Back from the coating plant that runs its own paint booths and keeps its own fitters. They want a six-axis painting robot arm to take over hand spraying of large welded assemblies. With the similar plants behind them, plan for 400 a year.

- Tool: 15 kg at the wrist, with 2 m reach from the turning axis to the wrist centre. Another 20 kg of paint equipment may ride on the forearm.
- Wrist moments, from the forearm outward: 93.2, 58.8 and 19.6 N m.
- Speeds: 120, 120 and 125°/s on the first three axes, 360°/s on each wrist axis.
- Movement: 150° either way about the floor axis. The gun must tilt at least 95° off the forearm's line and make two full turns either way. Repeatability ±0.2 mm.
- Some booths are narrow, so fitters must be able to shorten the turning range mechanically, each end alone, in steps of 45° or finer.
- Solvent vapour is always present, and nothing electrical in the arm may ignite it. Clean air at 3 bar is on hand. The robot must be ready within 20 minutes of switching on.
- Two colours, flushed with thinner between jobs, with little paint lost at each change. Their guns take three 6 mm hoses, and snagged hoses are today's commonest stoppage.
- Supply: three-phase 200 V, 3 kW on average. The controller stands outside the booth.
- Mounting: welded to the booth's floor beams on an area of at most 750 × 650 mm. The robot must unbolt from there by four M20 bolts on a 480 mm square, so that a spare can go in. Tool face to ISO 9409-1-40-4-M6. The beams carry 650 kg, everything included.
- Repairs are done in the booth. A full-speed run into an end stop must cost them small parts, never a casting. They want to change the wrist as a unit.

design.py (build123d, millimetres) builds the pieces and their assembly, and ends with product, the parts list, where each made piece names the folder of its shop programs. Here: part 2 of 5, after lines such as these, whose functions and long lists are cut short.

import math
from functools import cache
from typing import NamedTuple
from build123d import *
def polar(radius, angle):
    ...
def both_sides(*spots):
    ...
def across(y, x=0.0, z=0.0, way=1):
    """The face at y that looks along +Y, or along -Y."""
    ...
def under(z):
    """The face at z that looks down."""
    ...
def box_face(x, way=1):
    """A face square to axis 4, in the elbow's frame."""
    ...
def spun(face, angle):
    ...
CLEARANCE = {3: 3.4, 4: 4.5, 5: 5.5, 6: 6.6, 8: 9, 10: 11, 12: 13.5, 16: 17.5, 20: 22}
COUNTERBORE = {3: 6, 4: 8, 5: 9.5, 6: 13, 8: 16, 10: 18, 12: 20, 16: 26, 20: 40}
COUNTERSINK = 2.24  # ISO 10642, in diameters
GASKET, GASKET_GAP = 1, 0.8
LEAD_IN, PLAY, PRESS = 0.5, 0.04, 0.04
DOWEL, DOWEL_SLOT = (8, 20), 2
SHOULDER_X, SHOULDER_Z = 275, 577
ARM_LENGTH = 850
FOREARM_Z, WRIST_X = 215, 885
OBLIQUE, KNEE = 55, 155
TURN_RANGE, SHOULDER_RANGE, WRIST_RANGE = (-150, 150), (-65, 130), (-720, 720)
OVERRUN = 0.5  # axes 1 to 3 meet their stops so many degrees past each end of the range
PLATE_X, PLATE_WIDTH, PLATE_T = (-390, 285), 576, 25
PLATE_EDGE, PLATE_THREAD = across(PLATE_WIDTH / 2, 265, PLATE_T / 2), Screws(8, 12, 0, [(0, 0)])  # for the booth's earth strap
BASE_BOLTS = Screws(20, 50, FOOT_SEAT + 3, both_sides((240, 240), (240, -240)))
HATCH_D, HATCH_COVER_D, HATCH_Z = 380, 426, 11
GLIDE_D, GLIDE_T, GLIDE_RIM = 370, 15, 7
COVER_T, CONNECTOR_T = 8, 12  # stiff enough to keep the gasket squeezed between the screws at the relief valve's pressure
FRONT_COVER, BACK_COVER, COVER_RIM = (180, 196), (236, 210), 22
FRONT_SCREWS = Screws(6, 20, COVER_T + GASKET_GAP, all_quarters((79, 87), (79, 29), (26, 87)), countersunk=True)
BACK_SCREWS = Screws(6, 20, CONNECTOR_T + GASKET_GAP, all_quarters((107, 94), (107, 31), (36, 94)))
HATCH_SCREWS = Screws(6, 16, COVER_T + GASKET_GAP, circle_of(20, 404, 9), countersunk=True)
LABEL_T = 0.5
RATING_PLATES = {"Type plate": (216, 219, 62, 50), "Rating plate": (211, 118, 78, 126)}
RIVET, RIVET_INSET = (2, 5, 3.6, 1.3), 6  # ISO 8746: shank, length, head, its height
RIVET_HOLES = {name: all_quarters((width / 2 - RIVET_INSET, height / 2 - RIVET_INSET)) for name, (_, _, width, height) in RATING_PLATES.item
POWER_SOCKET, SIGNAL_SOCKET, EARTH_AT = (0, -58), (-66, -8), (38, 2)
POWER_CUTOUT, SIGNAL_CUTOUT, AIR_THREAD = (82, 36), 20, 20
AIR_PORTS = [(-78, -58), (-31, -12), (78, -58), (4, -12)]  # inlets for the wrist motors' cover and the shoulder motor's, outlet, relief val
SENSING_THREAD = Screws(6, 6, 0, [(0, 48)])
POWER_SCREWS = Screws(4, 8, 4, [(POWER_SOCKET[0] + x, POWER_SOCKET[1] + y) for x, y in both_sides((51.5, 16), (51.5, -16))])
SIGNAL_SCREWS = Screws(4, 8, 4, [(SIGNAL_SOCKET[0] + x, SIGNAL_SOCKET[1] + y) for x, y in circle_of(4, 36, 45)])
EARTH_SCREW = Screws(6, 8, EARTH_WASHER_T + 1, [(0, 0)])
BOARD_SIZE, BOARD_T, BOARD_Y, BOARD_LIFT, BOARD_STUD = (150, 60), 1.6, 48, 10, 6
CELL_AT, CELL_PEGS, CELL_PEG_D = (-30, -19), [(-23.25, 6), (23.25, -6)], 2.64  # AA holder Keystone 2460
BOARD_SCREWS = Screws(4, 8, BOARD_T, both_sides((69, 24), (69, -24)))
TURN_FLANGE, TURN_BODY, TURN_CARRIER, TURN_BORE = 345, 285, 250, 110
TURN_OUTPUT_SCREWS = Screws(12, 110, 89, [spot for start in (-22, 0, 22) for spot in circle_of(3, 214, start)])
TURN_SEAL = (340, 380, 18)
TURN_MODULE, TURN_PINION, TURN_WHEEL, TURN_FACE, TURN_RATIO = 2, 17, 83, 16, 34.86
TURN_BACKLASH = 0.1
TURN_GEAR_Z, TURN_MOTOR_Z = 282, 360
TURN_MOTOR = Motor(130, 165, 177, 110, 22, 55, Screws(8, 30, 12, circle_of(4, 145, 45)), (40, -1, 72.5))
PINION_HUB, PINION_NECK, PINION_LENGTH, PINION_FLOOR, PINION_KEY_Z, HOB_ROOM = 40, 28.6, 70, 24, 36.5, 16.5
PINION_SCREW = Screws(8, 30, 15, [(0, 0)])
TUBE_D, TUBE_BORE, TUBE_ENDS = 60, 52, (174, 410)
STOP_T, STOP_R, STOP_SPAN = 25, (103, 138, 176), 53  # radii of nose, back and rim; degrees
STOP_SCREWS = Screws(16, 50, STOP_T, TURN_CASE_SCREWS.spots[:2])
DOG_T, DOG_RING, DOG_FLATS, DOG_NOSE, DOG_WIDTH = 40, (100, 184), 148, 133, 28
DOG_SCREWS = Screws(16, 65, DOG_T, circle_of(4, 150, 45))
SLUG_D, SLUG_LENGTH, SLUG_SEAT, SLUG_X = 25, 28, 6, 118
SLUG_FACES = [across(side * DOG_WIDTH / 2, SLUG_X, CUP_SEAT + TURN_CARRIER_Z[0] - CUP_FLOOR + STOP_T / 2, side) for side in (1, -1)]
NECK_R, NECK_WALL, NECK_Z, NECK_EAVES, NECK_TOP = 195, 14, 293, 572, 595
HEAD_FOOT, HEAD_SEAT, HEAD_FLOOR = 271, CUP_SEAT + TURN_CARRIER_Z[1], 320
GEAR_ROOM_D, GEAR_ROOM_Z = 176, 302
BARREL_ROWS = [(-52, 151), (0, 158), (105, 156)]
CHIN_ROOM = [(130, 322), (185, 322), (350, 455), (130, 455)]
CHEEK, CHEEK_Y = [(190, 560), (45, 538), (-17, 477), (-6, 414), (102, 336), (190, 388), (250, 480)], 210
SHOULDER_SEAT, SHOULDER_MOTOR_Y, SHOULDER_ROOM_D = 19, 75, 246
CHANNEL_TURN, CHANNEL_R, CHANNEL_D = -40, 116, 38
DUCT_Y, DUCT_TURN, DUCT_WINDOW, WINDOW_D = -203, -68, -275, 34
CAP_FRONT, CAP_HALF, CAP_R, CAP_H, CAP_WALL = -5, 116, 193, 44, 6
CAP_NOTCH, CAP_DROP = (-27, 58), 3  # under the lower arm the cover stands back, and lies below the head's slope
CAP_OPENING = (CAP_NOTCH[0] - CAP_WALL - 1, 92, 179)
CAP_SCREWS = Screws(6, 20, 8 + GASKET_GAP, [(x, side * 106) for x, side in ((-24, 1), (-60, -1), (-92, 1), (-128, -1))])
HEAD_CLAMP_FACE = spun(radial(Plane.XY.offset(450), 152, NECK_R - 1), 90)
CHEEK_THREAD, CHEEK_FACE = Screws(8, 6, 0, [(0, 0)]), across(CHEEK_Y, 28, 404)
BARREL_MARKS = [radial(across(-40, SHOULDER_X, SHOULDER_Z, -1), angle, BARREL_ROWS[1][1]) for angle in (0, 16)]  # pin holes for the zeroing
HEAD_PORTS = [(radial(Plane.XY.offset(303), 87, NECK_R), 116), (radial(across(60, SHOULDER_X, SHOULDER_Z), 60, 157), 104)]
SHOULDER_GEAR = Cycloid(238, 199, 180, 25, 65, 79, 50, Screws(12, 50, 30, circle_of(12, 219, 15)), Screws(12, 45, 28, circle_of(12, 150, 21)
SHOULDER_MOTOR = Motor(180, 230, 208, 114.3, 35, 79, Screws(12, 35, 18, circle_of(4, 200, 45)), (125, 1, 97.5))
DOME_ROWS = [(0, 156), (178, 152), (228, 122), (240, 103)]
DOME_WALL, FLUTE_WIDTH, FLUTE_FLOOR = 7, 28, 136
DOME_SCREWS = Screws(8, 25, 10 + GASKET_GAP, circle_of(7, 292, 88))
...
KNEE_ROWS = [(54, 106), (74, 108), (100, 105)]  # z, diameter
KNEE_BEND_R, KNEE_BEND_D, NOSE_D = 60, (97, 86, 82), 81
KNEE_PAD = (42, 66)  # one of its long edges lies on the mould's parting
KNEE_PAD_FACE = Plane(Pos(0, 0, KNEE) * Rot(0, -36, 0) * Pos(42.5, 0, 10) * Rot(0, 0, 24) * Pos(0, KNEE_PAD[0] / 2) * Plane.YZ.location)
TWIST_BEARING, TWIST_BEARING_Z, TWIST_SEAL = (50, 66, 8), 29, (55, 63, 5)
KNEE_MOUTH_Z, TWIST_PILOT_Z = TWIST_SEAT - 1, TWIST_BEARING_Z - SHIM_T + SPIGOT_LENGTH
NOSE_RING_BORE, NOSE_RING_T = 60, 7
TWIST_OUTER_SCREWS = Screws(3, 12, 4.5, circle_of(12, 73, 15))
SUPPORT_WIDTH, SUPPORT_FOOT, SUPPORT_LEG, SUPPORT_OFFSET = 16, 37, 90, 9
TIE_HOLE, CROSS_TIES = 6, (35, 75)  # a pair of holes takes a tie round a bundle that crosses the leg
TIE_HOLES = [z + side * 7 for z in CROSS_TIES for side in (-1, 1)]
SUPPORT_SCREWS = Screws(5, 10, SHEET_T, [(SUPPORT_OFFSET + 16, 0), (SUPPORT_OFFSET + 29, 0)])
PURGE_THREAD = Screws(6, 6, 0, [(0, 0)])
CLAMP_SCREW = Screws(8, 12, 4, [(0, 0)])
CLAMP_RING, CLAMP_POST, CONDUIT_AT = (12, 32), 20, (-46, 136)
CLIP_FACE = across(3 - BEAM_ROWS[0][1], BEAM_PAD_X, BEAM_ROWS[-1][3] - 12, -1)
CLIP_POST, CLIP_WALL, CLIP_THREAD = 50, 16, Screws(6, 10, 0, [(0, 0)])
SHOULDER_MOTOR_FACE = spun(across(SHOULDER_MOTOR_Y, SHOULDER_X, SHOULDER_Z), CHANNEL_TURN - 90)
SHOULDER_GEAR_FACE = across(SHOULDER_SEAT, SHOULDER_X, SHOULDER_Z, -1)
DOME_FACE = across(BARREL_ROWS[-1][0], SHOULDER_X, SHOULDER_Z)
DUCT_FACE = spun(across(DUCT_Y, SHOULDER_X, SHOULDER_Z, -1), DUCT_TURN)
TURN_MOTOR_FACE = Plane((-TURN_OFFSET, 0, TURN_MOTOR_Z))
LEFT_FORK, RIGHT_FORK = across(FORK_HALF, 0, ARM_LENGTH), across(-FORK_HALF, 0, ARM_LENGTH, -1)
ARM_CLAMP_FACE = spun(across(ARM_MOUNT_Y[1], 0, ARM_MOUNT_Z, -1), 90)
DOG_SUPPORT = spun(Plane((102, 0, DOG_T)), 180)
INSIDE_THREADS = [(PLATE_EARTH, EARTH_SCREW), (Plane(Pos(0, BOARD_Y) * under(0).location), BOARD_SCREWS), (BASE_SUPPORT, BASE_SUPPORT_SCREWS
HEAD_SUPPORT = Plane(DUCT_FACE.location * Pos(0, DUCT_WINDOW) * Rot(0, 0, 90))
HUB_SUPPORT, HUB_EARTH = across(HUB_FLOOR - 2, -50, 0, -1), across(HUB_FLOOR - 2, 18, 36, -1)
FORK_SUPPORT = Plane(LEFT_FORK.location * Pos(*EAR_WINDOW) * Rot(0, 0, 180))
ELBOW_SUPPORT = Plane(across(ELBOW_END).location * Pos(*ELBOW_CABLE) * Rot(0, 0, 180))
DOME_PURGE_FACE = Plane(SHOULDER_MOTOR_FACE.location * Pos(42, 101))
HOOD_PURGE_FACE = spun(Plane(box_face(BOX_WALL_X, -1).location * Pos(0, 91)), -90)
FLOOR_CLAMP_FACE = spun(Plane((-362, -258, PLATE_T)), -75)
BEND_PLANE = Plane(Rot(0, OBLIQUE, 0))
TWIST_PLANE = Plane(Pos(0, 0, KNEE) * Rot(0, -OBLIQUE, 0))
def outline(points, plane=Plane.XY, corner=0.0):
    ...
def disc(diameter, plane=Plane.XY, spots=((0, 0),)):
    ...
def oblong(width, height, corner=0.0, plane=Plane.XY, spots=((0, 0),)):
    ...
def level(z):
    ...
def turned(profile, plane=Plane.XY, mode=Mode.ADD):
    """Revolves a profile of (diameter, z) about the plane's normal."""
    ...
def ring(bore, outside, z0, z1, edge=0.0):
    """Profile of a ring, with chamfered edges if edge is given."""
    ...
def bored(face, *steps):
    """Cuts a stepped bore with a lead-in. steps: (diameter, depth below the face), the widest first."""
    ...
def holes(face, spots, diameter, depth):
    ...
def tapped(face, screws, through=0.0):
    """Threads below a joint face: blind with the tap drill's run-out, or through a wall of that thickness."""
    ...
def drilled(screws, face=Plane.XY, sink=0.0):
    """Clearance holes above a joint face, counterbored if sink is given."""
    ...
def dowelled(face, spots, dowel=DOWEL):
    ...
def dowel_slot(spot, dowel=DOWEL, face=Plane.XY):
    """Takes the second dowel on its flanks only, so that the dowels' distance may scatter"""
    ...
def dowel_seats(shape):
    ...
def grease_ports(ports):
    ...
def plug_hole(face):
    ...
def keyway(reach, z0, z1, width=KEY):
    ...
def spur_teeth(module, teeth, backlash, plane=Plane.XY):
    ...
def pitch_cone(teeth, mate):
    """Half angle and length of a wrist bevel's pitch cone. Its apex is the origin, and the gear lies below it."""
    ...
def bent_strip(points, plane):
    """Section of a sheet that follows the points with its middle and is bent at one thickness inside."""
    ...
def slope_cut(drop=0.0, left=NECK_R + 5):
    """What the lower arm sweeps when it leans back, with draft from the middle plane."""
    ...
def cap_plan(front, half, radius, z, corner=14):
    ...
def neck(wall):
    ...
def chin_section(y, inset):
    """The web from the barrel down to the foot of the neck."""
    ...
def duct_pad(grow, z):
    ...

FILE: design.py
@cache
def head_body():
    far, near = BARREL_ROWS[0][0], BARREL_ROWS[-1][0]
    with BuildPart() as body:
        add(neck(0))
        turned([(0, HEAD_FOOT), (TURN_SEAL[0] - 2, HEAD_FOOT), (TURN_SEAL[0], HEAD_FOOT + 1), (TURN_SEAL[0], NECK_Z), (0, NECK_Z)])
        turned([(0, far), *[(2 * r, y) for y, r in BARREL_ROWS], (0, near)], across(0, SHOULDER_X, SHOULDER_Z))
        loft([chin_section(far, 8), chin_section(0, 0), chin_section(near - 10, 3), chin_section(near + 50, 45)], ruled=True)
        middle = Vector(110, 460)
        root = [middle + (Vector(p) - middle) * 1.06 for p in CHEEK]
        loft([outline([(p.X, p.Y) for p in root], Plane.XZ.offset(20 - near), 14), outline(CHEEK, Plane.XZ.offset(-CHEEK_Y), 12)])
        dome = 2 * DOME_ROWS[0][1] + 5
        turned([(0, 0), (dome, 0), (dome + 16, 110), (0, 110)], DOME_FACE, Mode.SUBTRACT)
        loft([duct_pad(0, 0), duct_pad(4, -40)])
        extrude(oblong(30, CAP_HALF - CAP_NOTCH[1] + 4, 4, level(NECK_TOP), [(CAP_FRONT - 11, (CAP_HALF + CAP_NOTCH[1]) / 2 - 1)]), -14)
        loft([oblong(20 - k, 16 - k, 2, across(y, SHOULDER_X + BARREL_ROWS[1][1] - 11, SHOULDER_Z)) for y, k in ((far, 2), (-4, 0))])
    return body.part


@cache
def head_room():
    """The turn motor's room, with its pad and the cable channel to the shoulder motor"""
    channel = spun(DOME_FACE, CHANNEL_TURN)
    with BuildPart() as room:
        add(neck(NECK_WALL))
        extrude(outline(CHIN_ROOM, Plane.XZ.offset(-BARREL_ROWS[0][0] - NECK_WALL - 1), 10), 122, dir=(0, 1, 0))
        extrude(offset(outline(CHEEK, Plane.XZ.offset(NECK_WALL - CHEEK_Y), 24), -NECK_WALL, mode=Mode.PRIVATE), 96, dir=(0, -1, 0))
        turned([(0, -60), (SHOULDER_ROOM_D + 30, -60), (SHOULDER_ROOM_D + 30, 65), (350, 80), (350, 200), (0, 200)], across(0, SHOULDER_X, SHOULDER_Z), Mode.SUBTRACT)
        pad = TURN_MOTOR.square + 4
        with BuildSketch(TURN_MOTOR_FACE):
            Rectangle(pad, pad)
            Circle(TURN_MOTOR.corners / 2, mode=Mode.INTERSECT)
        extrude(amount=HEAD_FLOOR - TURN_MOTOR_Z, mode=Mode.SUBTRACT)
        extrude(oblong(pad + 50, pad + 8, 12, TURN_MOTOR_FACE.offset(-4), [(-26, 0)]), HEAD_FLOOR - TURN_MOTOR_Z, mode=Mode.SUBTRACT)
        holes(HEAD_CLAMP_FACE, [(0, 0)], 26, 21)
        holes(DUCT_FACE, DUCT.screws.spots, 20, 34)
        width, underside = STOP_BEAM
        extrude(oblong(width, NECK_TOP - underside, 8, Plane.XZ, [(BACK_STOP.origin.X, (NECK_TOP + underside) / 2)]), NECK_R, both=True, mode=Mode.SUBTRACT)
        holes(BACK_STOP.offset(20), [(0, 0)], SLUG_BOSS, 42)
        holes(FRONT_STOP, [(0, 0)], SLUG_BOSS - 10, 56)
        extrude(cap_plan(*CAP_OPENING, NECK_TOP), -40)
        extrude(disc(CHANNEL_D, channel, [(CHANNEL_R, 0)]), -40)
        extrude(oblong(110, CHANNEL_D + 4, 16, channel.offset(-14), [(CHANNEL_R + 40, 0)]), -34)
    return room.part


def clamp_flat():
    return oblong(56, 30, 11, HEAD_CLAMP_FACE, [(11, 0)])


FOOT_BORES = (TURN_CARRIER, HEAD_SEAT - HEAD_FOOT), (GEAR_ROOM_D, GEAR_ROOM_Z - HEAD_FOOT), (TUBE_D, HEAD_FLOOR - HEAD_FOOT)
BARREL_DEPTH = SHOULDER_SEAT - BARREL_ROWS[0][0]
REDUCER_BORES = (SHOULDER_ROOM_D, BARREL_DEPTH), (SHOULDER_GEAR.body, BARREL_DEPTH + SHOULDER_GEAR.back + 2)
MOTOR_BORES = (SHOULDER_ROOM_D, BARREL_ROWS[-1][0] - SHOULDER_MOTOR_Y), (SHOULDER_MOTOR.pilot, 60)
MOTOR_THREAD = 22


def make_head():
    with BuildPart() as head:
        add(head_body())
        add(head_room(), mode=Mode.SUBTRACT)
        bored(under(HEAD_FOOT), *FOOT_BORES)
        holes(TURN_MOTOR_FACE, [(0, 0)], TURN_MOTOR.pilot, TURN_MOTOR_Z - HEAD_FOOT)
        tapped(under(HEAD_SEAT), TURN_OUTPUT_SCREWS)
        tapped(TURN_MOTOR_FACE, TURN_MOTOR.screws, MOTOR_THREAD)
        holes(TURN_MOTOR_FACE.offset(-MOTOR_THREAD), TURN_MOTOR.screws.spots, CLEARANCE[8], TURN_MOTOR_Z - HEAD_FOOT - MOTOR_THREAD)
        bored(SHOULDER_GEAR_FACE.offset(BARREL_DEPTH), *REDUCER_BORES)
        tapped(SHOULDER_GEAR_FACE, SHOULDER_GEAR.case_screws)
        bored(DOME_FACE, *MOTOR_BORES)
        tapped(SHOULDER_MOTOR_FACE, SHOULDER_MOTOR.screws)
        tapped(DOME_FACE, DOME_SCREWS)
        tapped(level(NECK_TOP), CAP_SCREWS)
        tapped(DUCT_FACE, DUCT.screws)
        dowelled(DUCT_FACE, DUCT.dowels)
        bored(HEAD_SUPPORT, (WINDOW_D, 30))
        tapped(HEAD_SUPPORT, SUPPORT_SCREWS)
        grease_ports(HEAD_PORTS)
        extrude(clamp_flat(), 2, mode=Mode.SUBTRACT)
        tapped(HEAD_CLAMP_FACE, CLAMP_SCREW)
        tapped(CHEEK_FACE, CHEEK_THREAD)
        tapped(DOME_PURGE_FACE, PURGE_THREAD)
        extrude(disc(SLUG_WELL, BACK_STOP), SHOULDER_SLUG_H, mode=Mode.SUBTRACT)
        width, _, corner = STOP_POCKET
        with BuildSketch(STOP_POCKET_FLOOR.offset(-2)), Locations((0, corner)):
            SlotOverall(width, 2 * corner)
        extrude(amount=-110, mode=Mode.SUBTRACT)
        for face in (BACK_STOP, FRONT_STOP):
            holes(face, [(0, 0)], SLUG_TAIL[0], SLUG_TAIL[1] + 1)
        for face in BARREL_MARKS:
            holes(face, [(0, 0)], ZERO_MARK_D, 2 * ZERO_MARK_D)
    return head.part


@cache
def cap_body(wall=0):
    """The turn motor's cover, or with a wall the room inside it."""
    flange, top = CAP_SCREWS.grip - GASKET_GAP + 1, CAP_H - wall
    with BuildPart() as body:
        loft([cap_plan(CAP_FRONT - k - wall, CAP_HALF - k - wall, CAP_R - k - wall, z, 16 - wall) for k, z in ((0, 0), (1, top - 5), (6, top))], ruled=True)
        with Locations((0, 0, -NECK_TOP)):
            add(slope_cut(1.1 * wall + CAP_DROP, left=CAP_NOTCH[1] + 1 + wall), mode=Mode.SUBTRACT)
        corner = [(CAP_NOTCH[0] + CAP_R / 2, CAP_NOTCH[1] - CAP_R)]
        loft([oblong(CAP_R + 2 * wall + k, 2 * CAP_R + 2 * wall + k, 4 + wall, level(z), corner) for k, z in ((0, -1), (2, CAP_H + 1))], mode=Mode.SUBTRACT)
        for x, y in CAP_SCREWS.spots:
            spot = [(x, y + math.copysign(16, y))]
            loft([oblong(20 + 2 * wall + k, 52 + 2 * wall + k, 8 + wall, level(z), spot) for k, z in ((0, -1 if wall else flange), (3, CAP_H + 1))], mode=Mode.SUBTRACT)
    return body.part


def make_turn_motor_cover():
    with BuildPart() as cover:
        add(cap_body())
        add(cap_body(CAP_WALL), mode=Mode.SUBTRACT)
        drilled(CAP_SCREWS, level(-GASKET_GAP), 2)
    return cover.part


@cache
def dome_body(wall=0):
    """The shoulder motor's fluted cover, or with a wall the room inside it."""
    flange, top = DOME_SCREWS.grip - GASKET_GAP + 1, DOME_ROWS[-1][0]
    rows = [(r - wall * k, z - wall * j) for (z, r), k, j in zip(DOME_ROWS, (1, 1, 0.7, 0.3), (0, 0.3, 0.7, 1))]
    with BuildPart() as body:
        with BuildSketch(Plane.XZ) as half:
            Polygon((0, 0), *rows, (0, top - wall), align=None)
            fillet(half.vertices().sort_by(Axis.X)[-3], 50 - wall)
            fillet(half.vertices().sort_by(Axis.X)[-2], 16 - wall)
        revolve(axis=Axis.Z)
        for x, y in DOME_SCREWS.spots:
            turn = math.degrees(math.atan2(y, x))
            ends = ((0, -1 if wall else flange), (10, top))
            loft([oblong(60 + 2 * wall + k, FLUTE_WIDTH + 2 * wall + k, 7 + wall, spun(level(z), turn), [(FLUTE_FLOOR + 30, 0)]) for k, z in ends], mode=Mode.SUBTRACT)
    return body.part


def make_shoulder_motor_cover():
    with BuildPart() as cover:
        add(dome_body())
        add(dome_body(DOME_WALL), mode=Mode.SUBTRACT)
        drilled(DOME_SCREWS, level(-GASKET_GAP), 2)
    return cover.part


# Cable duct and elbow ears


def keyhole_plan(radius, half, length, z):
    with BuildSketch(level(z)) as plan:
        waist = -math.sqrt(radius**2 - half**2)
        with BuildLine():
            ThreePointArc((half, waist), (0, radius), (-half, waist))
            Polyline((-half, waist), (-half, -length), (half, -length), (half, waist))
        make_face()
        fillet(plan.vertices(), 8)
    return plan.sketch


def keyhole_body(shape):
    draft = shape.straight / 40
    with BuildPart() as body:
        loft([keyhole_plan(*shape.rim, 0), keyhole_plan(*[size - draft for size in shape.rim], shape.straight), keyhole_plan(*shape.face, shape.height)], ruled=True)
        fillet(body.edges().filter_by_position(Axis.Z, shape.straight - 1, shape.straight + 1), KEYHOLE_BLEND)
    return body.part


def lid_opening(face):
    """Its round part and its slot."""
    radius, half, length = (size - LID_RIM for size in DUCT.face)
    return disc(2 * radius, face), oblong(2 * half, length, 11, face, [(0, -length / 2)])


def keyhole_room(shape, tunnel):
    """The cable's way from the tail to the axis, closed between its two mouths so that it holds the air"""
    (seat, depth), (radius, half, short) = tunnel.seats[-1], shape.face
    length, floor, inset = shape.rim[2] - KEYHOLE_WALL, depth + 5, tunnel.inset
    with BuildPart() as room:
        loft([keyhole_plan(seat / 2 - 3, TAIL_ROOM, length, floor), keyhole_plan(seat / 2 - 4, TAIL_ROOM - 1, length - 1, shape.straight),
              keyhole_plan(radius + 2 - inset, half - 2 - inset / 2, short - inset, tunnel.roof)], ruled=True)
        extrude(disc(seat - 8), floor + 1)
        extrude(oblong(2 * TAIL_ROOM - 2, length - 1 - tunnel.entry, 8, spots=[(0, (1 - length - tunnel.entry) / 2)]), floor + 1)
    return room.part


def screw_notches(shape):
    """Each opens a screw's seat toward the tail's side or corner, so that its counterbore leaves no feather edge in the slope"""
    screws, notches = shape.screws, []
    for k, (x, y) in enumerate(screws.spots):
        with BuildSketch(level(screws.seat)) as notch:
            SlotCenterPoint((x + math.copysign(10, x), y - 10 * (k > 1)), (x, y), screws.counterbore)
        notches.append(notch.sketch)
    return notches


def cable_way(shape, tunnel):
    with BuildPart() as way:
        add(keyhole_body(shape))
        add(keyhole_room(shape, tunnel), mode=Mode.SUBTRACT)
        bored(under(0), *tunnel.seats)
        drilled(shape.screws, sink=shape.height)
        dowel_seats(shape)
    return way.part


def make_cable_duct():
    with BuildPart() as duct:
        add(cable_way(DUCT, DUCT_TUNNEL))
        split(bisect_by=LID_FACE, keep=Keep.BOTTOM)
        for opening in lid_opening(LID_FACE):
            extrude(opening, -KEYHOLE_WALL - 1, mode=Mode.SUBTRACT)
        for notch in screw_notches(DUCT):
            extrude(notch, DUCT.height, mode=Mode.SUBTRACT)
        tapped(LID_FACE, LID_SCREWS)
    return duct.part


def make_cable_ear():
    return cable_way(EAR, EAR_TUNNEL)


def drive_ear_pocket():
    """Lightens the tail"""
    with BuildPart() as pocket:
        loft([oblong(2 * TAIL_ROOM - k, 54 - k, 10, level(z), [(0, -149)]) for k, z in ((0, 0), (12, EAR.straight + 12))])
    return pocket.part


def make_drive_ear():
    with BuildPart() as ear:
        add(keyhole_body(DRIVE_EAR))
        add(drive_ear_pocket(), mode=Mode.SUBTRACT)
        bored(under(0), (ELBOW_GEAR.flange + 7, DRIVE_SEAT - 5), (ELBOW_GEAR.carrier, DRIVE_SEAT))
        drilled(ELBOW_GEAR.output_screws, level(DRIVE_SEAT), EAR.height)
        drilled(DRIVE_EAR.screws)
        for notch in screw_notches(DRIVE_EAR):
            extrude(notch, EAR.height, mode=Mode.SUBTRACT)
        dowel_seats(DRIVE_EAR)
        grease_ports([EAR_PORT])
    return ear.part


# Lower arm


def arm_section(z, half, right, left, wall=0):
    """A rounded box section whose sides have draft from the middle."""
    x, y0, y1 = half - wall, right + wall, left - wall
    with BuildSketch(level(z)) as section:
        Polygon((x, y1 - ARM_CROWN), (0, y1), (-x, y1 - ARM_CROWN), (-x, y0 + ARM_CROWN), (0, y0), (x, y0 + ARM_CROWN), align=None)
        fillet([v for v in section.vertices() if abs(v.X) > 1], ARM_CORNER - wall)
    return section.sketch


def fork_pad(face):
    (width, height), top = FORK_PAD, ARM_ROWS[-1][0] - ARM_LENGTH
    return outline([(width / 2, top), (-width / 2, top), (-width / 2, top - height), (0, top - height - 2), (width / 2, top - height)], face)


def horns():
    """A saddle under the elbow housing, whose two ends the slugs meet."""
    (front, back), (inner, outer) = HORN_TURNS, HORN_R
    half, top = ARM_ROWS[-1][1], ARM_ROWS[-1][0] - ARM_LENGTH
    with BuildSketch(across(HORN_Y, 0, ARM_LENGTH, -1)) as saddle:
        Polygon((0, 0), polar(outer + 1, back), (4 - half, top - 20), (half - 4, top - 60), polar(outer + 1, front), align=None)
        Circle(inner - 0.5, mode=Mode.SUBTRACT)
    return saddle.sketch


def relieve_back(wall=0):
    (_, low), (_, high), behind = ARM_RELIEF[0], ARM_RELIEF[-1], -ARM_ROOT[0][1] - 1
    extrude(outline([*[(x + wall, z) for x, z in ARM_RELIEF], (behind, high), (behind, low)], Plane.XZ), -HUB_ROWS[0][0], both=True, mode=Mode.SUBTRACT)


def arm_pad_face(z):
    """On the middle line of the arm's front."""
    foot, top = (Vector(half, (right + left) / 2, height) for height, half, right, left in ARM_ROWS[1:3])
    rise = top - foot
    return Plane(foot + rise * ((z - foot.Z) / rise.Z), x_dir=rise, z_dir=(rise.Z, 0, -rise.X))


@cache
def arm_body():
    far, near = HUB_ROWS[0][0], HUB_ROWS[-1][0]
    end = DUCT_Y - HUB_SEAL[2]
    with BuildPart() as body:
        loft([arm_section(*row) for row in ARM_ROOT])
        loft([arm_section(*row) for row in ARM_ROWS], ruled=True)
        relieve_back()
        turned([(0, end), (HUB_SEAL[0] - 2, end), (HUB_SEAL[0], end + 1), (HUB_SEAL[0], far), *[(2 * r, y) for y, r in HUB_ROWS], (0, near)], across(0))
        for z in ARM_PAD_Z:
            loft([oblong(*[size - 3 * h for size in ARM_PAD], 6, arm_pad_face(z).offset(h)) for h in (-1, ARM_PAD_H)])
        extrude(fork_pad(LEFT_FORK), 2 * FORK_HALF, dir=(0, -1, 0))
        turned([(0, 0), (44, 0), (60, -14), (0, -14)], ARM_CLAMP_FACE)
        extrude(horns(), HORN_WIDTH / 2, both=True)
        loft([oblong(*[size + k for size in HUB_PAD], 4, HUB_PAD_FACE.offset(-5 * k)) for k in (0, 2)])
        loft([oblong(*[size - k for size in HUB_DOG], 3, HUB_PAD_FACE.offset(x), [(0, 1 + (HUB_DOG[1] - HUB_PAD[1]) / 2)]) for x, k in ((0, 0), (HUB_DOG_H, 1.5))])
    return body.part

@cache
def arm_room():
    """The hollow from the hub to the fork, with bosses for the threads"""
    (z0, *foot), (z1, *wide), middle, (z3, *top) = ARM_ROWS
    with BuildPart() as room:
        loft([arm_section(*row, ARM_WALL) for row in ((z0 + ARM_WALL, *foot), (z1 + ARM_WALL / 2, *wide), middle, (z3 - ARM_WALL, *top))], ruled=True)
        loft([arm_section(z, half - 2, right + 4, HUB_FLOOR + ARM_WALL + 4, ARM_WALL) for z, half, right in ((100, *ARM_ROOT[0][1:3]), (z1, *wide[:2]))])
        relieve_back(ARM_WALL)
        extrude(oblong(*ARM_WEB, 6, ANVILS[0], [(0, 40 - ARM_WEB[1] / 2)]), 2 * wide[0], mode=Mode.SUBTRACT)
        turned([(0, 0), (SLUG_BOSS + 2 * ARM_WALL, 0), (SLUG_WELL, 2 * ARM_WALL), (0, 2 * ARM_WALL)], ANVILS[0], Mode.SUBTRACT)
        turned([(0, HUB_FLOOR - 2), (HUB_BORE, HUB_FLOOR - 2), (HUB_BORE + 20, HUB_FLOOR + 12), (HUB_ROOM_D, HUB_FLOOR + 12), (HUB_ROOM_D, HUB_ROWS[0][0] + 12), (0, HUB_ROWS[0][0] + 12)], across(0))
        for face in (LEFT_FORK, RIGHT_FORK):
            extrude(oblong(50, 100, 10, face, both_sides((68, -142))), -36, mode=Mode.SUBTRACT)
        holes(across(ARM_MOUNT_Y[0], 0, ARM_MOUNT_Z), ARM_MOUNTS.spots, 24, 24)
        holes(ARM_CLAMP_FACE, [(0, 0)], 24, 26)
        extrude(disc(CORE_WINDOW_D, RIGHT_FORK, [CORE_WINDOW]), -30)
        holes(HUB_PORT[0], [(0, 0)], 24, 70)
    return room.part


def make_lower_arm():
    end = DUCT_Y - HUB_SEAL[2]
    with BuildPart() as arm:
        add(arm_body())
        add(arm_room(), mode=Mode.SUBTRACT)
        bored(across(end, way=-1), (HUB_BORE, 32))
        bored(across(HUB_ROWS[-1][0]), (SHOULDER_GEAR.carrier, HUB_ROWS[-1][0] - HUB_SEAT))
        drilled(SHOULDER_GEAR.output_screws, across(HUB_SEAT, way=-1), 2)
        for face, ear in ((LEFT_FORK, EAR), (RIGHT_FORK, DRIVE_EAR)):
            tapped(face, ear.screws)
            dowelled(face, ear.dowels, ear.dowel)
        grease_ports([HUB_PORT])
        holes(across(HUB_SEAT), [(0, 0)], *HUB_SUMP)
        bored(FORK_SUPPORT, (WINDOW_D, 22))
        tapped(FORK_SUPPORT, SUPPORT_SCREWS)
        tapped(HUB_SUPPORT, SUPPORT_SCREWS)
        tapped(HUB_EARTH, EARTH_SCREW)
        holes(ARM_MOUNT_FACE.offset(8), ARM_MOUNTS.spots, COUNTERBORE[8], 8)
        tapped(ARM_MOUNT_FACE, ARM_MOUNTS)
        tapped(ARM_CLAMP_FACE, CLAMP_SCREW)
    return arm.part


# Elbow housing, motor cover and forearm


def facets(plane, half, bottom, top, below, above, wall=0.0):
    """An eight-sided section; top and bottom fall away from the middle, for draft."""
    half, bottom, top, below, above = half - wall, bottom + wall, top - wall, below - 0.6 * wall, above - 0.6 * wall
    fall = half / 60
    side = [(half - below, bottom + fall), (half, bottom + below), (half, top - above), (half - above, top - fall)]
    with BuildSketch(plane) as section:
        Polygon((0, bottom), *side, (0, top), *[(-x, y) for x, y in side[::-1]], align=None)
        fillet([v for v in section.vertices() if abs(v.X) > 1], 4)
    return section.sketch


def elbow_lug(face, top, y):
    """A section of the lug behind a pair of slugs, with draft from the middle plane."""
    origin, outward = (Vector(v.X, v.Z) for v in (face.origin + face.z_dir * (SLUG_CUP[1] + 0.5), face.y_dir * math.copysign(1, face.y_dir.dot(face.origin))))
    foot, tip = origin - outward * 26, origin + outward * (SLUG_CUP[0] / 2 + 10)
    with BuildSketch(across(y, way=-1)) as section:
        Polygon(foot, tip, (0.94 * tip.X, top), (0.4 * foot.X, top), align=None)
        offset(amount=-0.1 - abs(y) / 50, kind=Kind.INTERSECTION)
    return section.sketch


@cache
def elbow_body():
    half, _, top, _, above = BOX_SECTION
    journal, track = ELBOW_BEARING[0] - PLAY, ELBOW_SEAL[0]
    with BuildPart() as body:
        turned([(0, -ELBOW_HALF), (2 * ELBOW_R, -ELBOW_HALF), (2 * ELBOW_R + 4, 0), (2 * ELBOW_R, ELBOW_HALF), (track, ELBOW_HALF), (track, ELBOW_STEP - 1), (track - 2, ELBOW_STEP),
                (journal, ELBOW_STEP), (journal, ELBOW_END - LEAD_IN), (journal - 2 * LEAD_IN, ELBOW_END), (0, ELBOW_END)], across(0))
        for lug in zip(ELBOW_STOPS, LUG_TOPS):
            loft([elbow_lug(*lug, y) for y in (HORN_Y - HORN_WIDTH / 2, 0, HORN_Y + HORN_WIDTH / 2)], ruled=True)
        extrude(facets(box_face(BOX_X[0]), half, 30 - FOREARM_Z, top, 10, above), BOX_X[1] - BOX_X[0], dir=(1, 0, 0))
    return body.part


@cache
def elbow_room():
    """The rooms of the elbow motor and of the wrist drives, open to each other"""
    inner, back = ELBOW_HALF - ELBOW_WALL, box_face(BOX_X[0], -1)
    with BuildPart() as room:
        extrude(facets(back, *BOX_SECTION, ELBOW_WALL), BOX_WALL_X - BOX_X[0], dir=(1, 0, 0))
        holes(back, HOOD_SCREWS.spots, 20, 24)
        extrude(disc(2 * (ELBOW_R - ELBOW_WALL), across(ELBOW_MOTOR_Y - 3)), inner - ELBOW_MOTOR_Y + 3)
        holes(across(ELBOW_MOTOR_Y), [(0, 0)], ELBOW_MOUTH - 4, 4)
        extrude(oblong(BOX_WALL_X - BOX_X[0] - 16, inner - ELBOW_MOTOR_Y - 6, 10, level(60), [((BOX_WALL_X + BOX_X[0]) / 2 + 5, (inner + ELBOW_MOTOR_Y) / 2 + 2)]), 90)
        with BuildSketch(across(ELBOW_END)):
            Circle(ELBOW_MOUTH / 2)
            with Locations((-ELBOW_LUG[0], ELBOW_LUG[1])):
                RectangleRounded(70, 40, 4, align=(Align.MAX, Align.MIN), mode=Mode.SUBTRACT)
        extrude(amount=inner - ELBOW_END - 2)
    return room.part


def make_elbow_housing():
    far, front = across(-ELBOW_HALF, way=-1), box_face(BOX_X[1])
    with BuildPart() as housing:
        add(elbow_body())
        add(elbow_room(), mode=Mode.SUBTRACT)
        bored(far, (ELBOW_GEAR.body, ELBOW_GEAR.back + 1), (ELBOW_MOTOR.pilot, ELBOW_HALF + ELBOW_MOTOR_Y))
        tapped(far, ELBOW_GEAR.case_screws)
        tapped(across(ELBOW_MOTOR_Y), ELBOW_MOTOR.screws, ELBOW_HALF + ELBOW_MOTOR_Y - ELBOW_GEAR.back - 1)
        tapped(ELBOW_SUPPORT, SUPPORT_SCREWS)
        grease_ports([ELBOW_PORT])
        for face in ELBOW_STOPS:
            extrude(disc(SLUG_CUP[0], face, ELBOW_SLUG_SPOTS), SLUG_CUP[1] + 1, mode=Mode.SUBTRACT)
            dowelled(face, ELBOW_SLUG_SPOTS, (ELBOW_SLUG_TAIL[0], 2 * ELBOW_SLUG_TAIL[1]))
        holes(front, SHAFT_SPOTS, PLANET_D + 2, BOX_X[1] - BOX_WALL_X + 1)
        drilled(FOREARM_SCREWS, box_face(FOREARM_X[0], -1), 4)
        dowelled(front, FOREARM_DOWELS)
        tapped(HOOD_PURGE_FACE, PURGE_THREAD, BOX_X[1] - BOX_WALL_X)
        tapped(box_face(BOX_X[0], -1), HOOD_SCREWS)
    return housing.part


@cache
def hood_body(wall=0):
    """The wrist motors' fluted cover, or with a wall the room inside it."""
    flange, top = HOOD_SCREWS.grip - GASKET_GAP + 1, HOOD_LENGTH - 2 * wall
    draft = HOOD_DRAFT + wall / 2  # the wall thickens toward the end, from which it is fed
    (half, bottom, high, below, above), (crown, brow), (behind, narrow, wide) = BOX_SECTION, HOOD_SLOPE, HOOD_FLUTE
    with BuildPart() as body:
        loft([facets(level(z), half - k, bottom + k, high - k, below, above, wall) for z, k in ((0, 0), (top + 1, draft))])
        corners = [(high + 1 - wall, crown - 0.35 * wall), (brow, top), (bottom + wall + HOOD_CHIN[1], top)]
        with BuildSketch(Plane.YZ) as flank:
            Polygon((bottom + wall, -1), (high + 1 - wall, -1), *corners, (bottom + wall, top - HOOD_CHIN[0]), align=None)
            for corner, radius in zip(corners, HOOD_BLENDS):
                fillet(flank.vertices().sort_by_distance((*corner, 0))[0], radius - wall)
        extrude(amount=half + 1, both=True, mode=Mode.INTERSECT)
        extrude(oblong(2 * (half - wall) + 1, 2 * top, HOOD_CORNER + HOOD_DRAFT - wall, Plane.XZ), high + 1, both=True, mode=Mode.INTERSECT)
        for x, y in HOOD_SCREWS.spots:
            side, sections = math.copysign(1, x), []
            for grow, z in ((wall, -1 if wall else flange), (wall + draft, HOOD_LENGTH + 1)):
                floor, low = abs(x) - behind - grow, narrow / 2 + 0.4 * grow
                mouth = low + (half + 8 - floor) * (wide - narrow) / 2 / (half - abs(x) + behind)
                sections.append(outline([(side * floor, y - low), (side * (half + 8), y - mouth), (side * (half + 8), y + mouth), (side * floor, y + low)], level(z), 4))
            loft(sections, mode=Mode.SUBTRACT)
    return body.part


def make_wrist_motor_cover():
    with BuildPart() as cover:
        add(hood_body())
        add(hood_body(HOOD_WALL), mode=Mode.SUBTRACT)
        drilled(HOOD_SCREWS, level(-GASKET_GAP), 2)
    return cover.part


def panel_recess(side, wall=0):
    """The sunk panel on a side of the beam."""
    half = BEAM_ROWS[0][1]
    with BuildPart() as recess:
        for y, grow in ((half + 1, 0), (half - PANEL_DEPTH, -PANEL_DEPTH)):
            with BuildSketch(Plane.XZ.offset(-side * (y - wall))):
                Polygon(*PANEL, align=None)
                offset(amount=grow + 1 + wall / 2, kind=Kind.INTERSECTION)
        loft(ruled=True)
    return recess.part


@cache
def forearm_body():
    with BuildPart() as body:
        loft([facets(Plane.YZ.offset(x), *section) for x, *section in BEAM_ROWS], ruled=True)
        for side in (1, -1):
            add(panel_recess(side), mode=Mode.SUBTRACT)
        loft([facets(Plane.YZ.offset(x), *section) for x, *section in HUMP_ROWS], ruled=True)
        loft([oblong(width, top - bottom, corner, Plane.YZ.offset(x), [(0, (top + bottom) / 2)]) for x, width, bottom, top, corner in NOSE_ROWS], ruled=True)
        for x in {x for x, _ in VALVE_SCREWS.spots}:
            rib = [(x + 9, -52), (x + 11, 0), (x + 9, 52), (x - 9, 52), (x - 11, 0), (x - 9, -52)]
            extrude(outline(rib, level(TRAY_Z[1] - SHEET_T), 5), TRAY_Z[1] - 52, dir=(0, 0, -1))
        for side in (1, -1):
            loft([oblong(*[size - k for size in BEAM_PAD], 3, across(side * y, BEAM_PAD_X, BEAM_ROWS[-1][3] - 12)) for y, k in ((50, 0), (BEAM_ROWS[0][1] - 2, 3))])
        extrude(oblong(50, 30, 14, level(REGULATOR_PAD), [(REGULATOR_FOOT.spots[0][0] + 10, 0)]), -22)
    return body.part


@cache
def forearm_room():
    """The tunnel of the three drive shafts"""
    start, wall = FOREARM_X[0], FOREARM_WALL
    with BuildPart() as room:
        loft([facets(Plane.YZ.offset(min(x, BEARING_WALL_X[0])), *section, wall) for x, *section in BEAM_ROWS], ruled=True)
        for side in (1, -1):
            add(panel_recess(side, wall), mode=Mode.SUBTRACT)
        loft([facets(Plane.YZ.offset(x - (wall if x == HUMP_ROWS[-1][0] else 0)), *section, wall + 1) for x, *section in HUMP_ROWS], ruled=True)
        bosses = [(y + math.copysign(14, y), z + math.copysign(14, z) * (abs(z) > 50)) for y, z in FOREARM_SCREWS.spots]
        for y, z in bosses:
            extrude(oblong(52, 52 if abs(z) > 50 else 26, 12, Plane.YZ.offset(start), [(y, z)]), FOREARM_FLANGE + 2, mode=Mode.SUBTRACT)
        extrude(oblong(120, 40, 0, Plane.YZ.offset(start), [(0, FOREARM_DOWELS[0][1] + 10)]), 20, mode=Mode.SUBTRACT)
    return room.part


NOSE_DEPTH = FOREARM_X[1] - BEARING_WALL_X[1]
NOSE_BORES = (CASE_SPIGOT, 4), (CASE_ROOM, NOSE_DEPTH), (TUBE_SEAL[1], CASE_Z[0] - TUBE_SEAL_Z), (TUBE_SEAL[0] + 4, FOREARM_X[1] - BEARING_WALL_X[0])
QUILL_BORES = (QUILL_D, BEARING_WALL_X[1] - QUILL_X), (QUILL_BORE, BEARING_WALL_X[1] - BEARING_WALL_X[0])


def make_forearm():
    front, back = Plane.YZ.offset(FOREARM_X[1]), Plane((FOREARM_X[0], 0, 0), x_dir=(0, -1, 0), z_dir=(-1, 0, 0))
    with BuildPart() as forearm:
        add(forearm_body())
        add(forearm_room(), mode=Mode.SUBTRACT)
        bored(front, *NOSE_BORES)
        bored(front.offset(-NOSE_DEPTH), TUBE_BEARING[1:])
        for step in QUILL_BORES:
            holes(front.offset(-NOSE_DEPTH), SHAFT_SPOTS, *step)
        bored(HOSE_PORT, (HOSE_PORT_D, FOREARM_WALL + 1))
        extrude(disc(COUNTERBORE[CLIP_THREAD.d], CLIP_FACE), FOREARM_WALL, mode=Mode.SUBTRACT)
        tapped(CLIP_FACE, CLIP_THREAD, CLIP_WALL)
        tapped(front, CASE_SCREWS)
        dowelled(front, CASE_DOWELS, CASE_DOWEL)
        tapped(back, FOREARM_SCREWS)
        dowelled(back, FOREARM_DOWELS[1:])
        extrude(dowel_slot(FOREARM_DOWELS[0], face=back), -DOWEL[1] / 2 - 1, mode=Mode.SUBTRACT)
        tapped(level(TRAY_Z[1] - SHEET_T), VALVE_SCREWS)
        tapped(level(REGULATOR_PAD), REGULATOR_FOOT)
        for face in HUMP_FACES:
            tapped(face, HUMP_THREADS, FOREARM_WALL + 3)
    return forearm.part


# Wrist housings


@cache
def gear_case_body():
    back, front = CASE_Z
    half, low, high = ACCESS_COVER[0] / 2, back - ACCESS_FACE.origin.Z, ACCESS_COVER[1] / 2 + 1
    with BuildPart() as body:
        turned([(0, back - 3), (CASE_SPIGOT - PLAY, back - 3), (CASE_SPIGOT - PLAY, back), (CASE_D, back), (CASE_D - 3.5, front), (0, front)])
        extrude(outline([(half + 2, low), (half + 0.5, high), (-half - 0.5, high), (-half - 2, low)], ACCESS_FACE), 18, dir=-ACCESS_FACE.z_dir)
    return body.part


def pocket_floor(spot):
    """The floor of the pocket that holds one of the gear case's screws."""
    middle = (CASE_Z[0] + CASE_SCREWS.grip + POCKET_END) / 2
    return Plane(Rot(0, 0, math.degrees(math.atan2(spot[1], spot[0]))) * Plane((POCKET_FLOOR, 0, middle), x_dir=(0, 1, 0), z_dir=(1, 0, 0)).location)


def pocket_steps(spot):
    """The whole pocket on its higher floor, and its deeper part."""
    floor, length, short = pocket_floor(spot), POCKET_END - CASE_Z[0] - CASE_SCREWS.grip, POCKET_END - POCKET_STEP[0]
    return oblong(POCKET_WIDTH, length, 4.5, floor.offset(POCKET_STEP[1])), oblong(POCKET_WIDTH, length - short, 4.5, floor, [(0, -short / 2)])


def make_gear_case():
    back, front = CASE_Z
    with BuildPart() as case:
        add(gear_case_body())
        bored(level(front), (ROLL_BEARING[1], front - ROLL_BEARING_Z), (CASE_NECK, front - CASE_WALL_Z))
        bored(under(back - 3), (CASE_ROOM, CASE_WALL_Z - back + 3))
        tapped(level(ROLL_BEARING_Z), ROLL_OUTER_SCREWS)
        for spot in CASE_SCREWS.spots:
            for step in pocket_steps(spot):
                extrude(step, 20, mode=Mode.SUBTRACT)
        drilled(CASE_SCREWS, level(back))
        dowelled(under(back), [(x, -y) for x, y in CASE_DOWELS], CASE_DOWEL)
        holes(ACCESS_FACE, [(0, 0)], ACCESS_D, 28)
        tapped(ACCESS_FACE, ACCESS_SCREWS)
    return case.part


def bend_sections(corner, way, radius, diameters):
    """Round sections along a bend that joins the Z axis to the oblique axis through the corner."""
    pivot = Pos(way * radius, 0, corner - radius * math.tan(math.radians(OBLIQUE / 2)))
    return [disc(d, Plane(pivot * Rot(0, way * OBLIQUE * k / (len(diameters) - 1), 0) * Pos(-way * radius, 0, 0))) for k, d in enumerate(diameters)]


@cache
def roll_body():
    journal = ROLL_SEAL[0]
    with BuildPart() as body:
        bend = bend_sections(0, 1, ROLL_BEND_R, ROLL_BEND_D)
        loft([*[disc(d, level(z + 1)) for z, d in ROLL_ROWS], bend[0]])
        loft(bend)
        extrude(bend[-1], ROLL_MOUTH_Z - ROLL_BEND_R * math.tan(math.radians(OBLIQUE / 2)))
        turned([(0, ROLL_FACE), (112, ROLL_FACE), (112, ROLL_FACE + 1), (journal - 2, ROLL_FACE + 1), (journal, ROLL_FACE + 2), (journal, CASE_Z[1] + 1), (0, CASE_Z[1] + 1)])
    return body.part


def roll_room():
    """The bevels turn in a ball-shaped room round the wrist point"""
    with BuildPart() as room:
        Sphere(pitch_cone(BEND_DRIVER, BEND_DRIVEN)[1] + 2.5, rotation=(0, 0, 180))
    return room.part


ROLL_BORES = (ROLL_BEARING[0], SPIGOT_LENGTH + 1), (SLEEVE_BEARING[1], SLEEVE_Z[1] - ROLL_FACE), (SLEEVE_BEARING[1] - 2.6, -25 - ROLL_FACE)
ROLL_MOUTH = (BEND_BEARING[1], BEND_BEARING[2] - 1), (BEVEL_MODULE * BEND_DRIVEN + 3, BEND_SEAT - 9)


def make_roll_housing():
    mouth = BEND_PLANE.offset(ROLL_MOUTH_Z)
    with BuildPart() as housing:
        add(roll_body())
        add(roll_room(), mode=Mode.SUBTRACT)
        bored(under(ROLL_FACE), *ROLL_BORES)
        bored(mouth, *ROLL_MOUTH)
        extrude(disc(PLUG_SEAT, ROLL_PLUG_FACE), 10, mode=Mode.SUBTRACT)
        plug_hole(ROLL_PLUG_FACE)
        holes(ZERO_MARK, [(0, 0)], ZERO_MARK_D, ZERO_MARK_D)
        tapped(under(ROLL_FACE), ROLL_INNER_SCREWS)
        tapped(mouth, BEND_OUTER_SCREWS)
    return housing.part


def knee_pad(depth):
    with BuildSketch(KNEE_PAD_FACE.offset(-depth)) as pad:
        Rectangle(KNEE_PAD[0] + depth / 3, KNEE_PAD[1] + depth / 8)
        fillet(pad.vertices().group_by(Axis.X)[-1], 5 + depth / 10)
    return pad.sketch


@cache
def bend_body():
    journal, start = BEND_SEAL[0], KNEE_ROWS[0][0]
    with BuildPart() as body:
        bend = bend_sections(KNEE, -1, KNEE_BEND_R, KNEE_BEND_D)
        loft([*[disc(d, level(z)) for z, d in KNEE_ROWS], bend[0]])
        loft(bend)
        throat = KNEE_BEND_R * math.tan(math.radians(OBLIQUE / 2))
        turned([(0, throat), (KNEE_BEND_D[-1], throat), (NOSE_D, KNEE_MOUTH_Z), (0, KNEE_MOUTH_Z)], TWIST_PLANE)
        turned([(0, BEND_SEAT), (journal - 1, BEND_SEAT), (journal, BEND_SEAT + LEAD_IN), (journal, start), (0, start)])
        loft([knee_pad(0), knee_pad(32)], ruled=True)
        extrude(disc(2 * NOSE_D, TWIST_PLANE.offset(KNEE_MOUTH_Z)), NOSE_RING_T * 2, mode=Mode.SUBTRACT)
    return body.part


IDLER_BORES = (BEND_BEARING[0], SPIGOT_LENGTH + 1), (TUBE_BEARING[1], KNEE - IDLER_SHOULDER - BEND_SEAT), (TUBE_BEARING[1] - 2.5, KNEE - 2 - BEND_SEAT)
KNEE_BORES = (TWIST_BEARING[1], KNEE_MOUTH_Z - TWIST_BEARING_Z), (NOSE_RING_BORE, KNEE_MOUTH_Z + 2)


def knee_room():
    """Clears the liner's corner"""
    with BuildPart() as room, Locations(TWIST_PLANE):
        Sphere(PASSAGE / 2 + 5)
    return room.part


def make_bend_housing():
    with BuildPart() as housing:
        add(bend_body())
        add(knee_room(), mode=Mode.SUBTRACT)
        bored(under(BEND_SEAT), *IDLER_BORES)
        bored(TWIST_PLANE.offset(KNEE_MOUTH_Z), *KNEE_BORES)
        tapped(under(BEND_RECESS_Z), BEND_INNER_SCREWS)
        tapped(TWIST_PLANE.offset(KNEE_MOUTH_Z), TWIST_OUTER_SCREWS)
        plug_hole(KNEE_PAD_FACE)
    return housing.part


# Plates, covers and gaskets


def make_floor_plate():
    back, front = PLATE_X
    with BuildPart() as plate:
        extrude(oblong(front - back, PLATE_WIDTH, 10, spots=[((front + back) / 2, 0)]), PLATE_T)
        tapped(level(PLATE_T), BASE_BOLTS, PLATE_T)
        tapped(FLOOR_CLAMP_FACE, CLAMP_SCREW)
        tapped(PLATE_EDGE, PLATE_THREAD)
    return plate.part


def flat_cover(shape, screws, edge=0.0):
    top, head = screws.grip - GASKET_GAP, COUNTERSINK * screws.d
    with BuildPart() as cover:
        extrude(shape, top, dir=(0, 0, 1))
        if edge:
            chamfer(cover.edges().group_by(Axis.Z)[-1], edge)
        if screws.countersunk:
            with Locations(level(top)), Locations(*screws.spots):
                CounterSinkHole(CLEARANCE[screws.d] / 2, head / 2, counter_sink_angle=90)
        else:
            drilled(screws)
    return cover.part


def gasket(shape, window, screws):
    """Holds air or grease under a cover"""
    with BuildPart() as sheet:
        extrude(shape, GASKET, dir=(0, 0, 1))
        extrude(window, GASKET, dir=(0, 0, 1), mode=Mode.SUBTRACT)
        drilled(screws)
    return sheet.part


def make_front_cover():
    return flat_cover(oblong(*FRONT_COVER, 8), FRONT_SCREWS)


def make_front_gasket():
    return gasket(oblong(*FRONT_COVER, 8), oblong(*[size - 2 * COVER_RIM for size in FRONT_COVER], 12), FRONT_SCREWS)


def make_bottom_cover():
    return flat_cover(disc(HATCH_COVER_D), HATCH_SCREWS)


def make_bottom_gasket():
    return gasket(disc(HATCH_COVER_D), disc(HATCH_D), HATCH_SCREWS)


def glide_profile():
    """With room for the acetal to grow by 40 degrees of warmth."""
    outer, inner, rim = HATCH_D - 2, GLIDE_D - 2, GLIDE_RIM + GASKET_GAP - 0.2
    return [(0, 0), (outer, 0), (outer, rim), (inner, rim), (inner, GLIDE_T), (0, GLIDE_T)]


def make_glide_disc():
    """Lies on the bottom cover, with its rim under the hatch's step, and makes the floor level for the harness's coil"""
    return revolved(glide_profile())


def make_access_cover():
    return flat_cover(oblong(*ACCESS_COVER, 4), ACCESS_SCREWS)


def make_access_gasket():
    return gasket(oblong(*ACCESS_COVER, 4), disc(ACCESS_D), ACCESS_SCREWS)


def make_back_gasket():
    return gasket(oblong(*BACK_COVER, 8), oblong(*[size - 2 * COVER_RIM for size in BACK_COVER], 12), BACK_SCREWS)


def rim_face(body):
    return body.faces().filter_by(Plane.XY).sort_by(Axis.Z)[0]


def make_turn_cover_gasket():
    return gasket(rim_face(cap_body()), rim_face(cap_body(CAP_WALL)), CAP_SCREWS)


def make_shoulder_cover_gasket():
    return gasket(rim_face(dome_body()), rim_face(dome_body(DOME_WALL)), DOME_SCREWS)


def make_wrist_cover_gasket():
    return gasket(rim_face(hood_body()), rim_face(hood_body(HOOD_WALL)), HOOD_SCREWS)


def lid_plan():
    return keyhole_plan(*[size + LID_CHAMFER for size in DUCT.face], 0)


def make_duct_lid():
    return flat_cover(lid_plan(), LID_SCREWS, LID_CHAMFER)


def make_duct_gasket():
    head, slot = lid_opening(Plane.XY)
    return gasket(lid_plan(), head + slot, LID_SCREWS)


def make_connector_plate():
    """Thick enough for blind threads, so that no air gets past a screw"""
    outside = level(CONNECTOR_T)
    with BuildPart() as plate:
        add(flat_cover(oblong(*BACK_COVER, 8), BACK_SCREWS))
        extrude(oblong(*POWER_CUTOUT, 3, spots=[POWER_SOCKET]), CONNECTOR_T, mode=Mode.SUBTRACT)
        holes(outside, [SIGNAL_SOCKET], SIGNAL_CUTOUT + 0.5, CONNECTOR_T)
        holes(outside, AIR_PORTS, AIR_THREAD + 0.5, CONNECTOR_T)
        tapped(outside, SENSING_THREAD, CONNECTOR_T)
        for face, screws in ((outside, POWER_SCREWS), (outside, SIGNAL_SCREWS), *INSIDE_THREADS):
            tapped(face, screws)
    return plate.part

def make_battery_board():
    with BuildPart() as board:
        extrude(oblong(*BOARD_SIZE), BOARD_T)
        holes(level(BOARD_T), BOARD_SCREWS.spots, 4.3, BOARD_T)
        holes(Plane((*CELL_AT, BOARD_T)), CELL_PEGS, CELL_PEG_D, BOARD_T)
    return board.part


def blank_plate(name):
    with BuildPart() as plate:
        extrude(oblong(*RATING_PLATES[name][2:], 2), LABEL_T)
        holes(level(LABEL_T), RIVET_HOLES[name], RIVET[0] + 0.3, LABEL_T)
    return plate.part


def make_type_plate():
    return blank_plate("Type plate")


def make_rating_plate():
    return blank_plate("Rating plate")


def make_turn_stop():
    """One for each end of the range, back to back. Each bolts under any two neighbouring threads of the reducer's seat, and so narrows its end in steps of 30 degrees"""
    nose, back, rim = STOP_R
    side = DOG_WIDTH / 2 + SLUG_LENGTH - SLUG_SEAT
    tip, root = (polar(r, 180 - TURN_RANGE[1] - OVERRUN - math.degrees(math.asin(side / r))) for r in (nose, back))
    with BuildPart() as stop:
        with BuildSketch() as plan:
            with BuildLine():
                Polyline(root, tip, (nose, 0.5), (rim, 0.5))
                RadiusArc((rim, 0.5), polar(rim, STOP_SPAN), -rim)
                Line(polar(rim, STOP_SPAN), polar(back, STOP_SPAN))
                RadiusArc(polar(back, STOP_SPAN), root, back)
            make_face()
            fillet(plan.vertices(), 3)
        extrude(amount=STOP_T)
        drilled(STOP_SCREWS)
    return stop.part


def dog_plan():
    with BuildSketch() as plan:
        Circle(DOG_RING[1] / 2)
        Rectangle(2 * DOG_NOSE, DOG_FLATS, mode=Mode.INTERSECT)
        Rectangle(DOG_NOSE, DOG_WIDTH, align=(Align.MIN, Align.CENTER))
        fillet(plan.vertices().filter_by_position(Axis.X, DOG_FLATS / 2, DOG_RING[1] / 2), 11)
    return plan.sketch


def make_turn_dog():
    """Turns with the reducer's carrier, and bears a soft slug in each flank of its nose"""
    with BuildPart() as dog:
        extrude(dog_plan(), DOG_T)
        holes(level(DOG_T), [(0, 0)], DOG_RING[0], DOG_T)
        drilled(DOG_SCREWS)
        tapped(DOG_SUPPORT, SUPPORT_SCREWS)
        for face in SLUG_FACES:
            holes(face, [(0, 0)], SLUG_D, SLUG_SEAT)
    return dog.part


SLUG = [(0, 0), (SLUG_D - 2, 0), (SLUG_D + 2 * PRESS, 1), (SLUG_D + 2 * PRESS, SLUG_LENGTH - 1), (SLUG_D - 2, SLUG_LENGTH), (0, SLUG_LENGTH)]


def make_crush_slug():
    """Squashed by 11 mm, at up to 90 kN, it takes the 740 J of axis 1 at full speed and load, and is then renewed"""
    return revolved(SLUG)


def tailed_slug(d, height, tail, length):
    return [(0, -length), (tail - 1, -length), (tail + PRESS, LEAD_IN - length), (tail + PRESS, 0), (d, 0), (d, height - 1), (d - 2, height), (0, height)]


def shoulder_slug_profile():
    return tailed_slug(SHOULDER_SLUG_D, SHOULDER_SLUG_H, *SLUG_TAIL)


def make_shoulder_slug():
    """Squashed by 14 mm, at 42 to 66 kN, it takes the 730 J of the outstretched arm, its load and its motor at full speed, and is then renewed"""
    return revolved(shoulder_slug_profile())


def elbow_slug_profile():
    return tailed_slug(ELBOW_SLUG_D, ELBOW_SLUG_H, *ELBOW_SLUG_TAIL)


def make_elbow_slug():
    """A pair is squashed when the loaded forearm overruns at full speed, and is then renewed"""
    return revolved(elbow_slug_profile())


def make_motor_plate():
    front = level(MOTOR_PLATE_T)
    with BuildPart() as plate:
        with BuildSketch() as shape:
            Polygon(*MOTOR_PLATE[::-1], *[(-x, y) for x, y in MOTOR_PLATE], align=None)
            fillet([v for v in shape.vertices() if abs(v.X) < MOTOR_PLATE[0][0] - 1], 11)
        extrude(amount=MOTOR_PLATE_T)
        for spot in SHAFT_SPOTS:
            holes(front, [spot], PLANET_PILOT, MOTOR_PLATE_T)
            drilled(PLANET_SCREWS, Plane((*spot, 0)), MOTOR_PLATE_T - PLANET_SCREWS.grip)
        holes(front, FOREARM_SCREWS.spots, CLEARANCE[FOREARM_SCREWS.d], MOTOR_PLATE_T)
        holes(front, FOREARM_DOWELS[:1], DOWEL[0], MOTOR_PLATE_T)
        extrude(dowel_slot(FOREARM_DOWELS[1]), MOTOR_PLATE_T, mode=Mode.SUBTRACT)
        for edge in EDGE_FACES:
            tapped(edge, EDGE_SCREWS)
    return plate.part


def make_cable_support():
    """The harness is tied to its long leg"""
    x, z = SUPPORT_OFFSET + SHEET_T / 2, SHEET_T / 2
    with BuildPart() as support:
        extrude(bent_strip([(SUPPORT_OFFSET + SUPPORT_FOOT, z), (x, z), (x, SUPPORT_LEG)], Plane.XZ), SUPPORT_WIDTH / 2, both=True)
        drilled(SUPPORT_SCREWS)
        holes(Plane.YZ.offset(SUPPORT_OFFSET + SHEET_T), [(0, z) for z in TIE_HOLES], TIE_HOLE, SHEET_T)
    return support.part


def make_valve_tray():
    y, (low, high) = TRAY_HALF - SHEET_T / 2, TRAY_Z
    with BuildPart() as tray:
        path = [(y, low - high + SHEET_T), (y, SHEET_T / 2), (-y, SHEET_T / 2), (-y, low - high + SHEET_T)]
        extrude(bent_strip(path, Plane.YZ), TRAY_X[1] - TRAY_X[0], dir=(1, 0, 0))
        drilled(VALVE_SCREWS, Plane((-TRAY_X[0], 0, 0)))
    return tray.part


def make_regulator_bracket():
    foot, height, width = REGULATOR_BRACKET
    with BuildPart() as bracket:
        extrude(bent_strip([(-foot, SHEET_T / 2), (SHEET_T / 2, SHEET_T / 2), (SHEET_T / 2, height)], Plane.XZ), width / 2, both=True)
        drilled(REGULATOR_FOOT, Plane((-REGULATOR_X, 0, 0)))
        drilled(REGULATOR_SCREWS, Plane(Pos(0, 0, REGULATOR_Z - REGULATOR_PAD) * Plane.YZ.location))
    return bracket.part


def make_conduit_bracket():
    top = level(EDGE_SCREWS.grip)
    with BuildPart() as bracket:
        extrude(outline([(-14, 42), (14, 42), (14, 112), (-14, 160), (-60, 160), (-60, 116)], corner=4), EDGE_SCREWS.grip)
        drilled(EDGE_SCREWS)
        tapped(top, CLAMP_SCREW._replace(spots=[CONDUIT_AT]), EDGE_SCREWS.grip)
    return bracket.part


# Turned pieces and gears. Profiles are (diameter, z).


def revolved(profile):
    with BuildPart() as piece:
        turned(profile)
    return piece.part


def tip_diameter(module, teeth):
    return module * (teeth + 2)


def spur_cut(module, teeth, backlash, z0, z1):
    with BuildSketch(level(z0)) as gaps:
        Circle(tip_diameter(module, teeth) / 2 + 1)
        add(spur_teeth(module, teeth, backlash), mode=Mode.SUBTRACT)
    extrude(gaps.sketch, z1 - z0, mode=Mode.SUBTRACT)


def groove(shaft, z0):
    """Profile of a circlip's groove, upward from z0."""
    bottom, _, thick = CIRCLIPS[shaft]
    return [(shaft - PLAY, z0), (bottom, z0), (bottom, z0 + thick + 0.1), (shaft - PLAY, z0 + thick + 0.1)]


def turn_pinion_profile():
    tip, wide, shaft, sink = tip_diameter(TURN_MODULE, TURN_PINION), TURN_FACE + 2, TURN_MOTOR.shaft, PINION_FLOOR - PINION_SCREW.grip
    return [(COUNTERBORE[8], 0), (tip, 0), (tip, wide), (PINION_NECK, wide), (PINION_NECK, wide + HOB_ROOM), (PINION_HUB, wide + HOB_ROOM), (PINION_HUB, PINION_LENGTH),
            (shaft + 1, PINION_LENGTH), (shaft, PINION_LENGTH - LEAD_IN), (shaft, PINION_FLOOR), (CLEARANCE[8], PINION_FLOOR), (CLEARANCE[8], sink), (COUNTERBORE[8], sink)]


def make_turn_pinion():
    width, proud = SHAFT_KEYS[TURN_MOTOR.shaft]
    with BuildPart() as pinion:
        turned(turn_pinion_profile())
        spur_cut(TURN_MODULE, TURN_PINION, TURN_BACKLASH, 0, TURN_FACE + 2)
        keyway(TURN_MOTOR.shaft / 2 + proud + KEY_ROOM, PINION_KEY_Z, PINION_LENGTH, width)
    return pinion.part


SPACER = ring(SLEEVE_BEARING[0] + 0.2, SPACER_D, 0, SPACER_LENGTH, 0.3)
SPLINE_ROOT, SPLINE_TIP = SPLINE_MODULE * (SPLINE_TEETH - 2.5), tip_diameter(SPLINE_MODULE, SPLINE_TEETH)
WRIST_PINION = ring(SPLINE_MODULE * (SPLINE_TEETH - 2), tip_diameter(SPUR_MODULE, SPUR_PINION), 0, SPUR_FACE + 2, LEAD_IN)
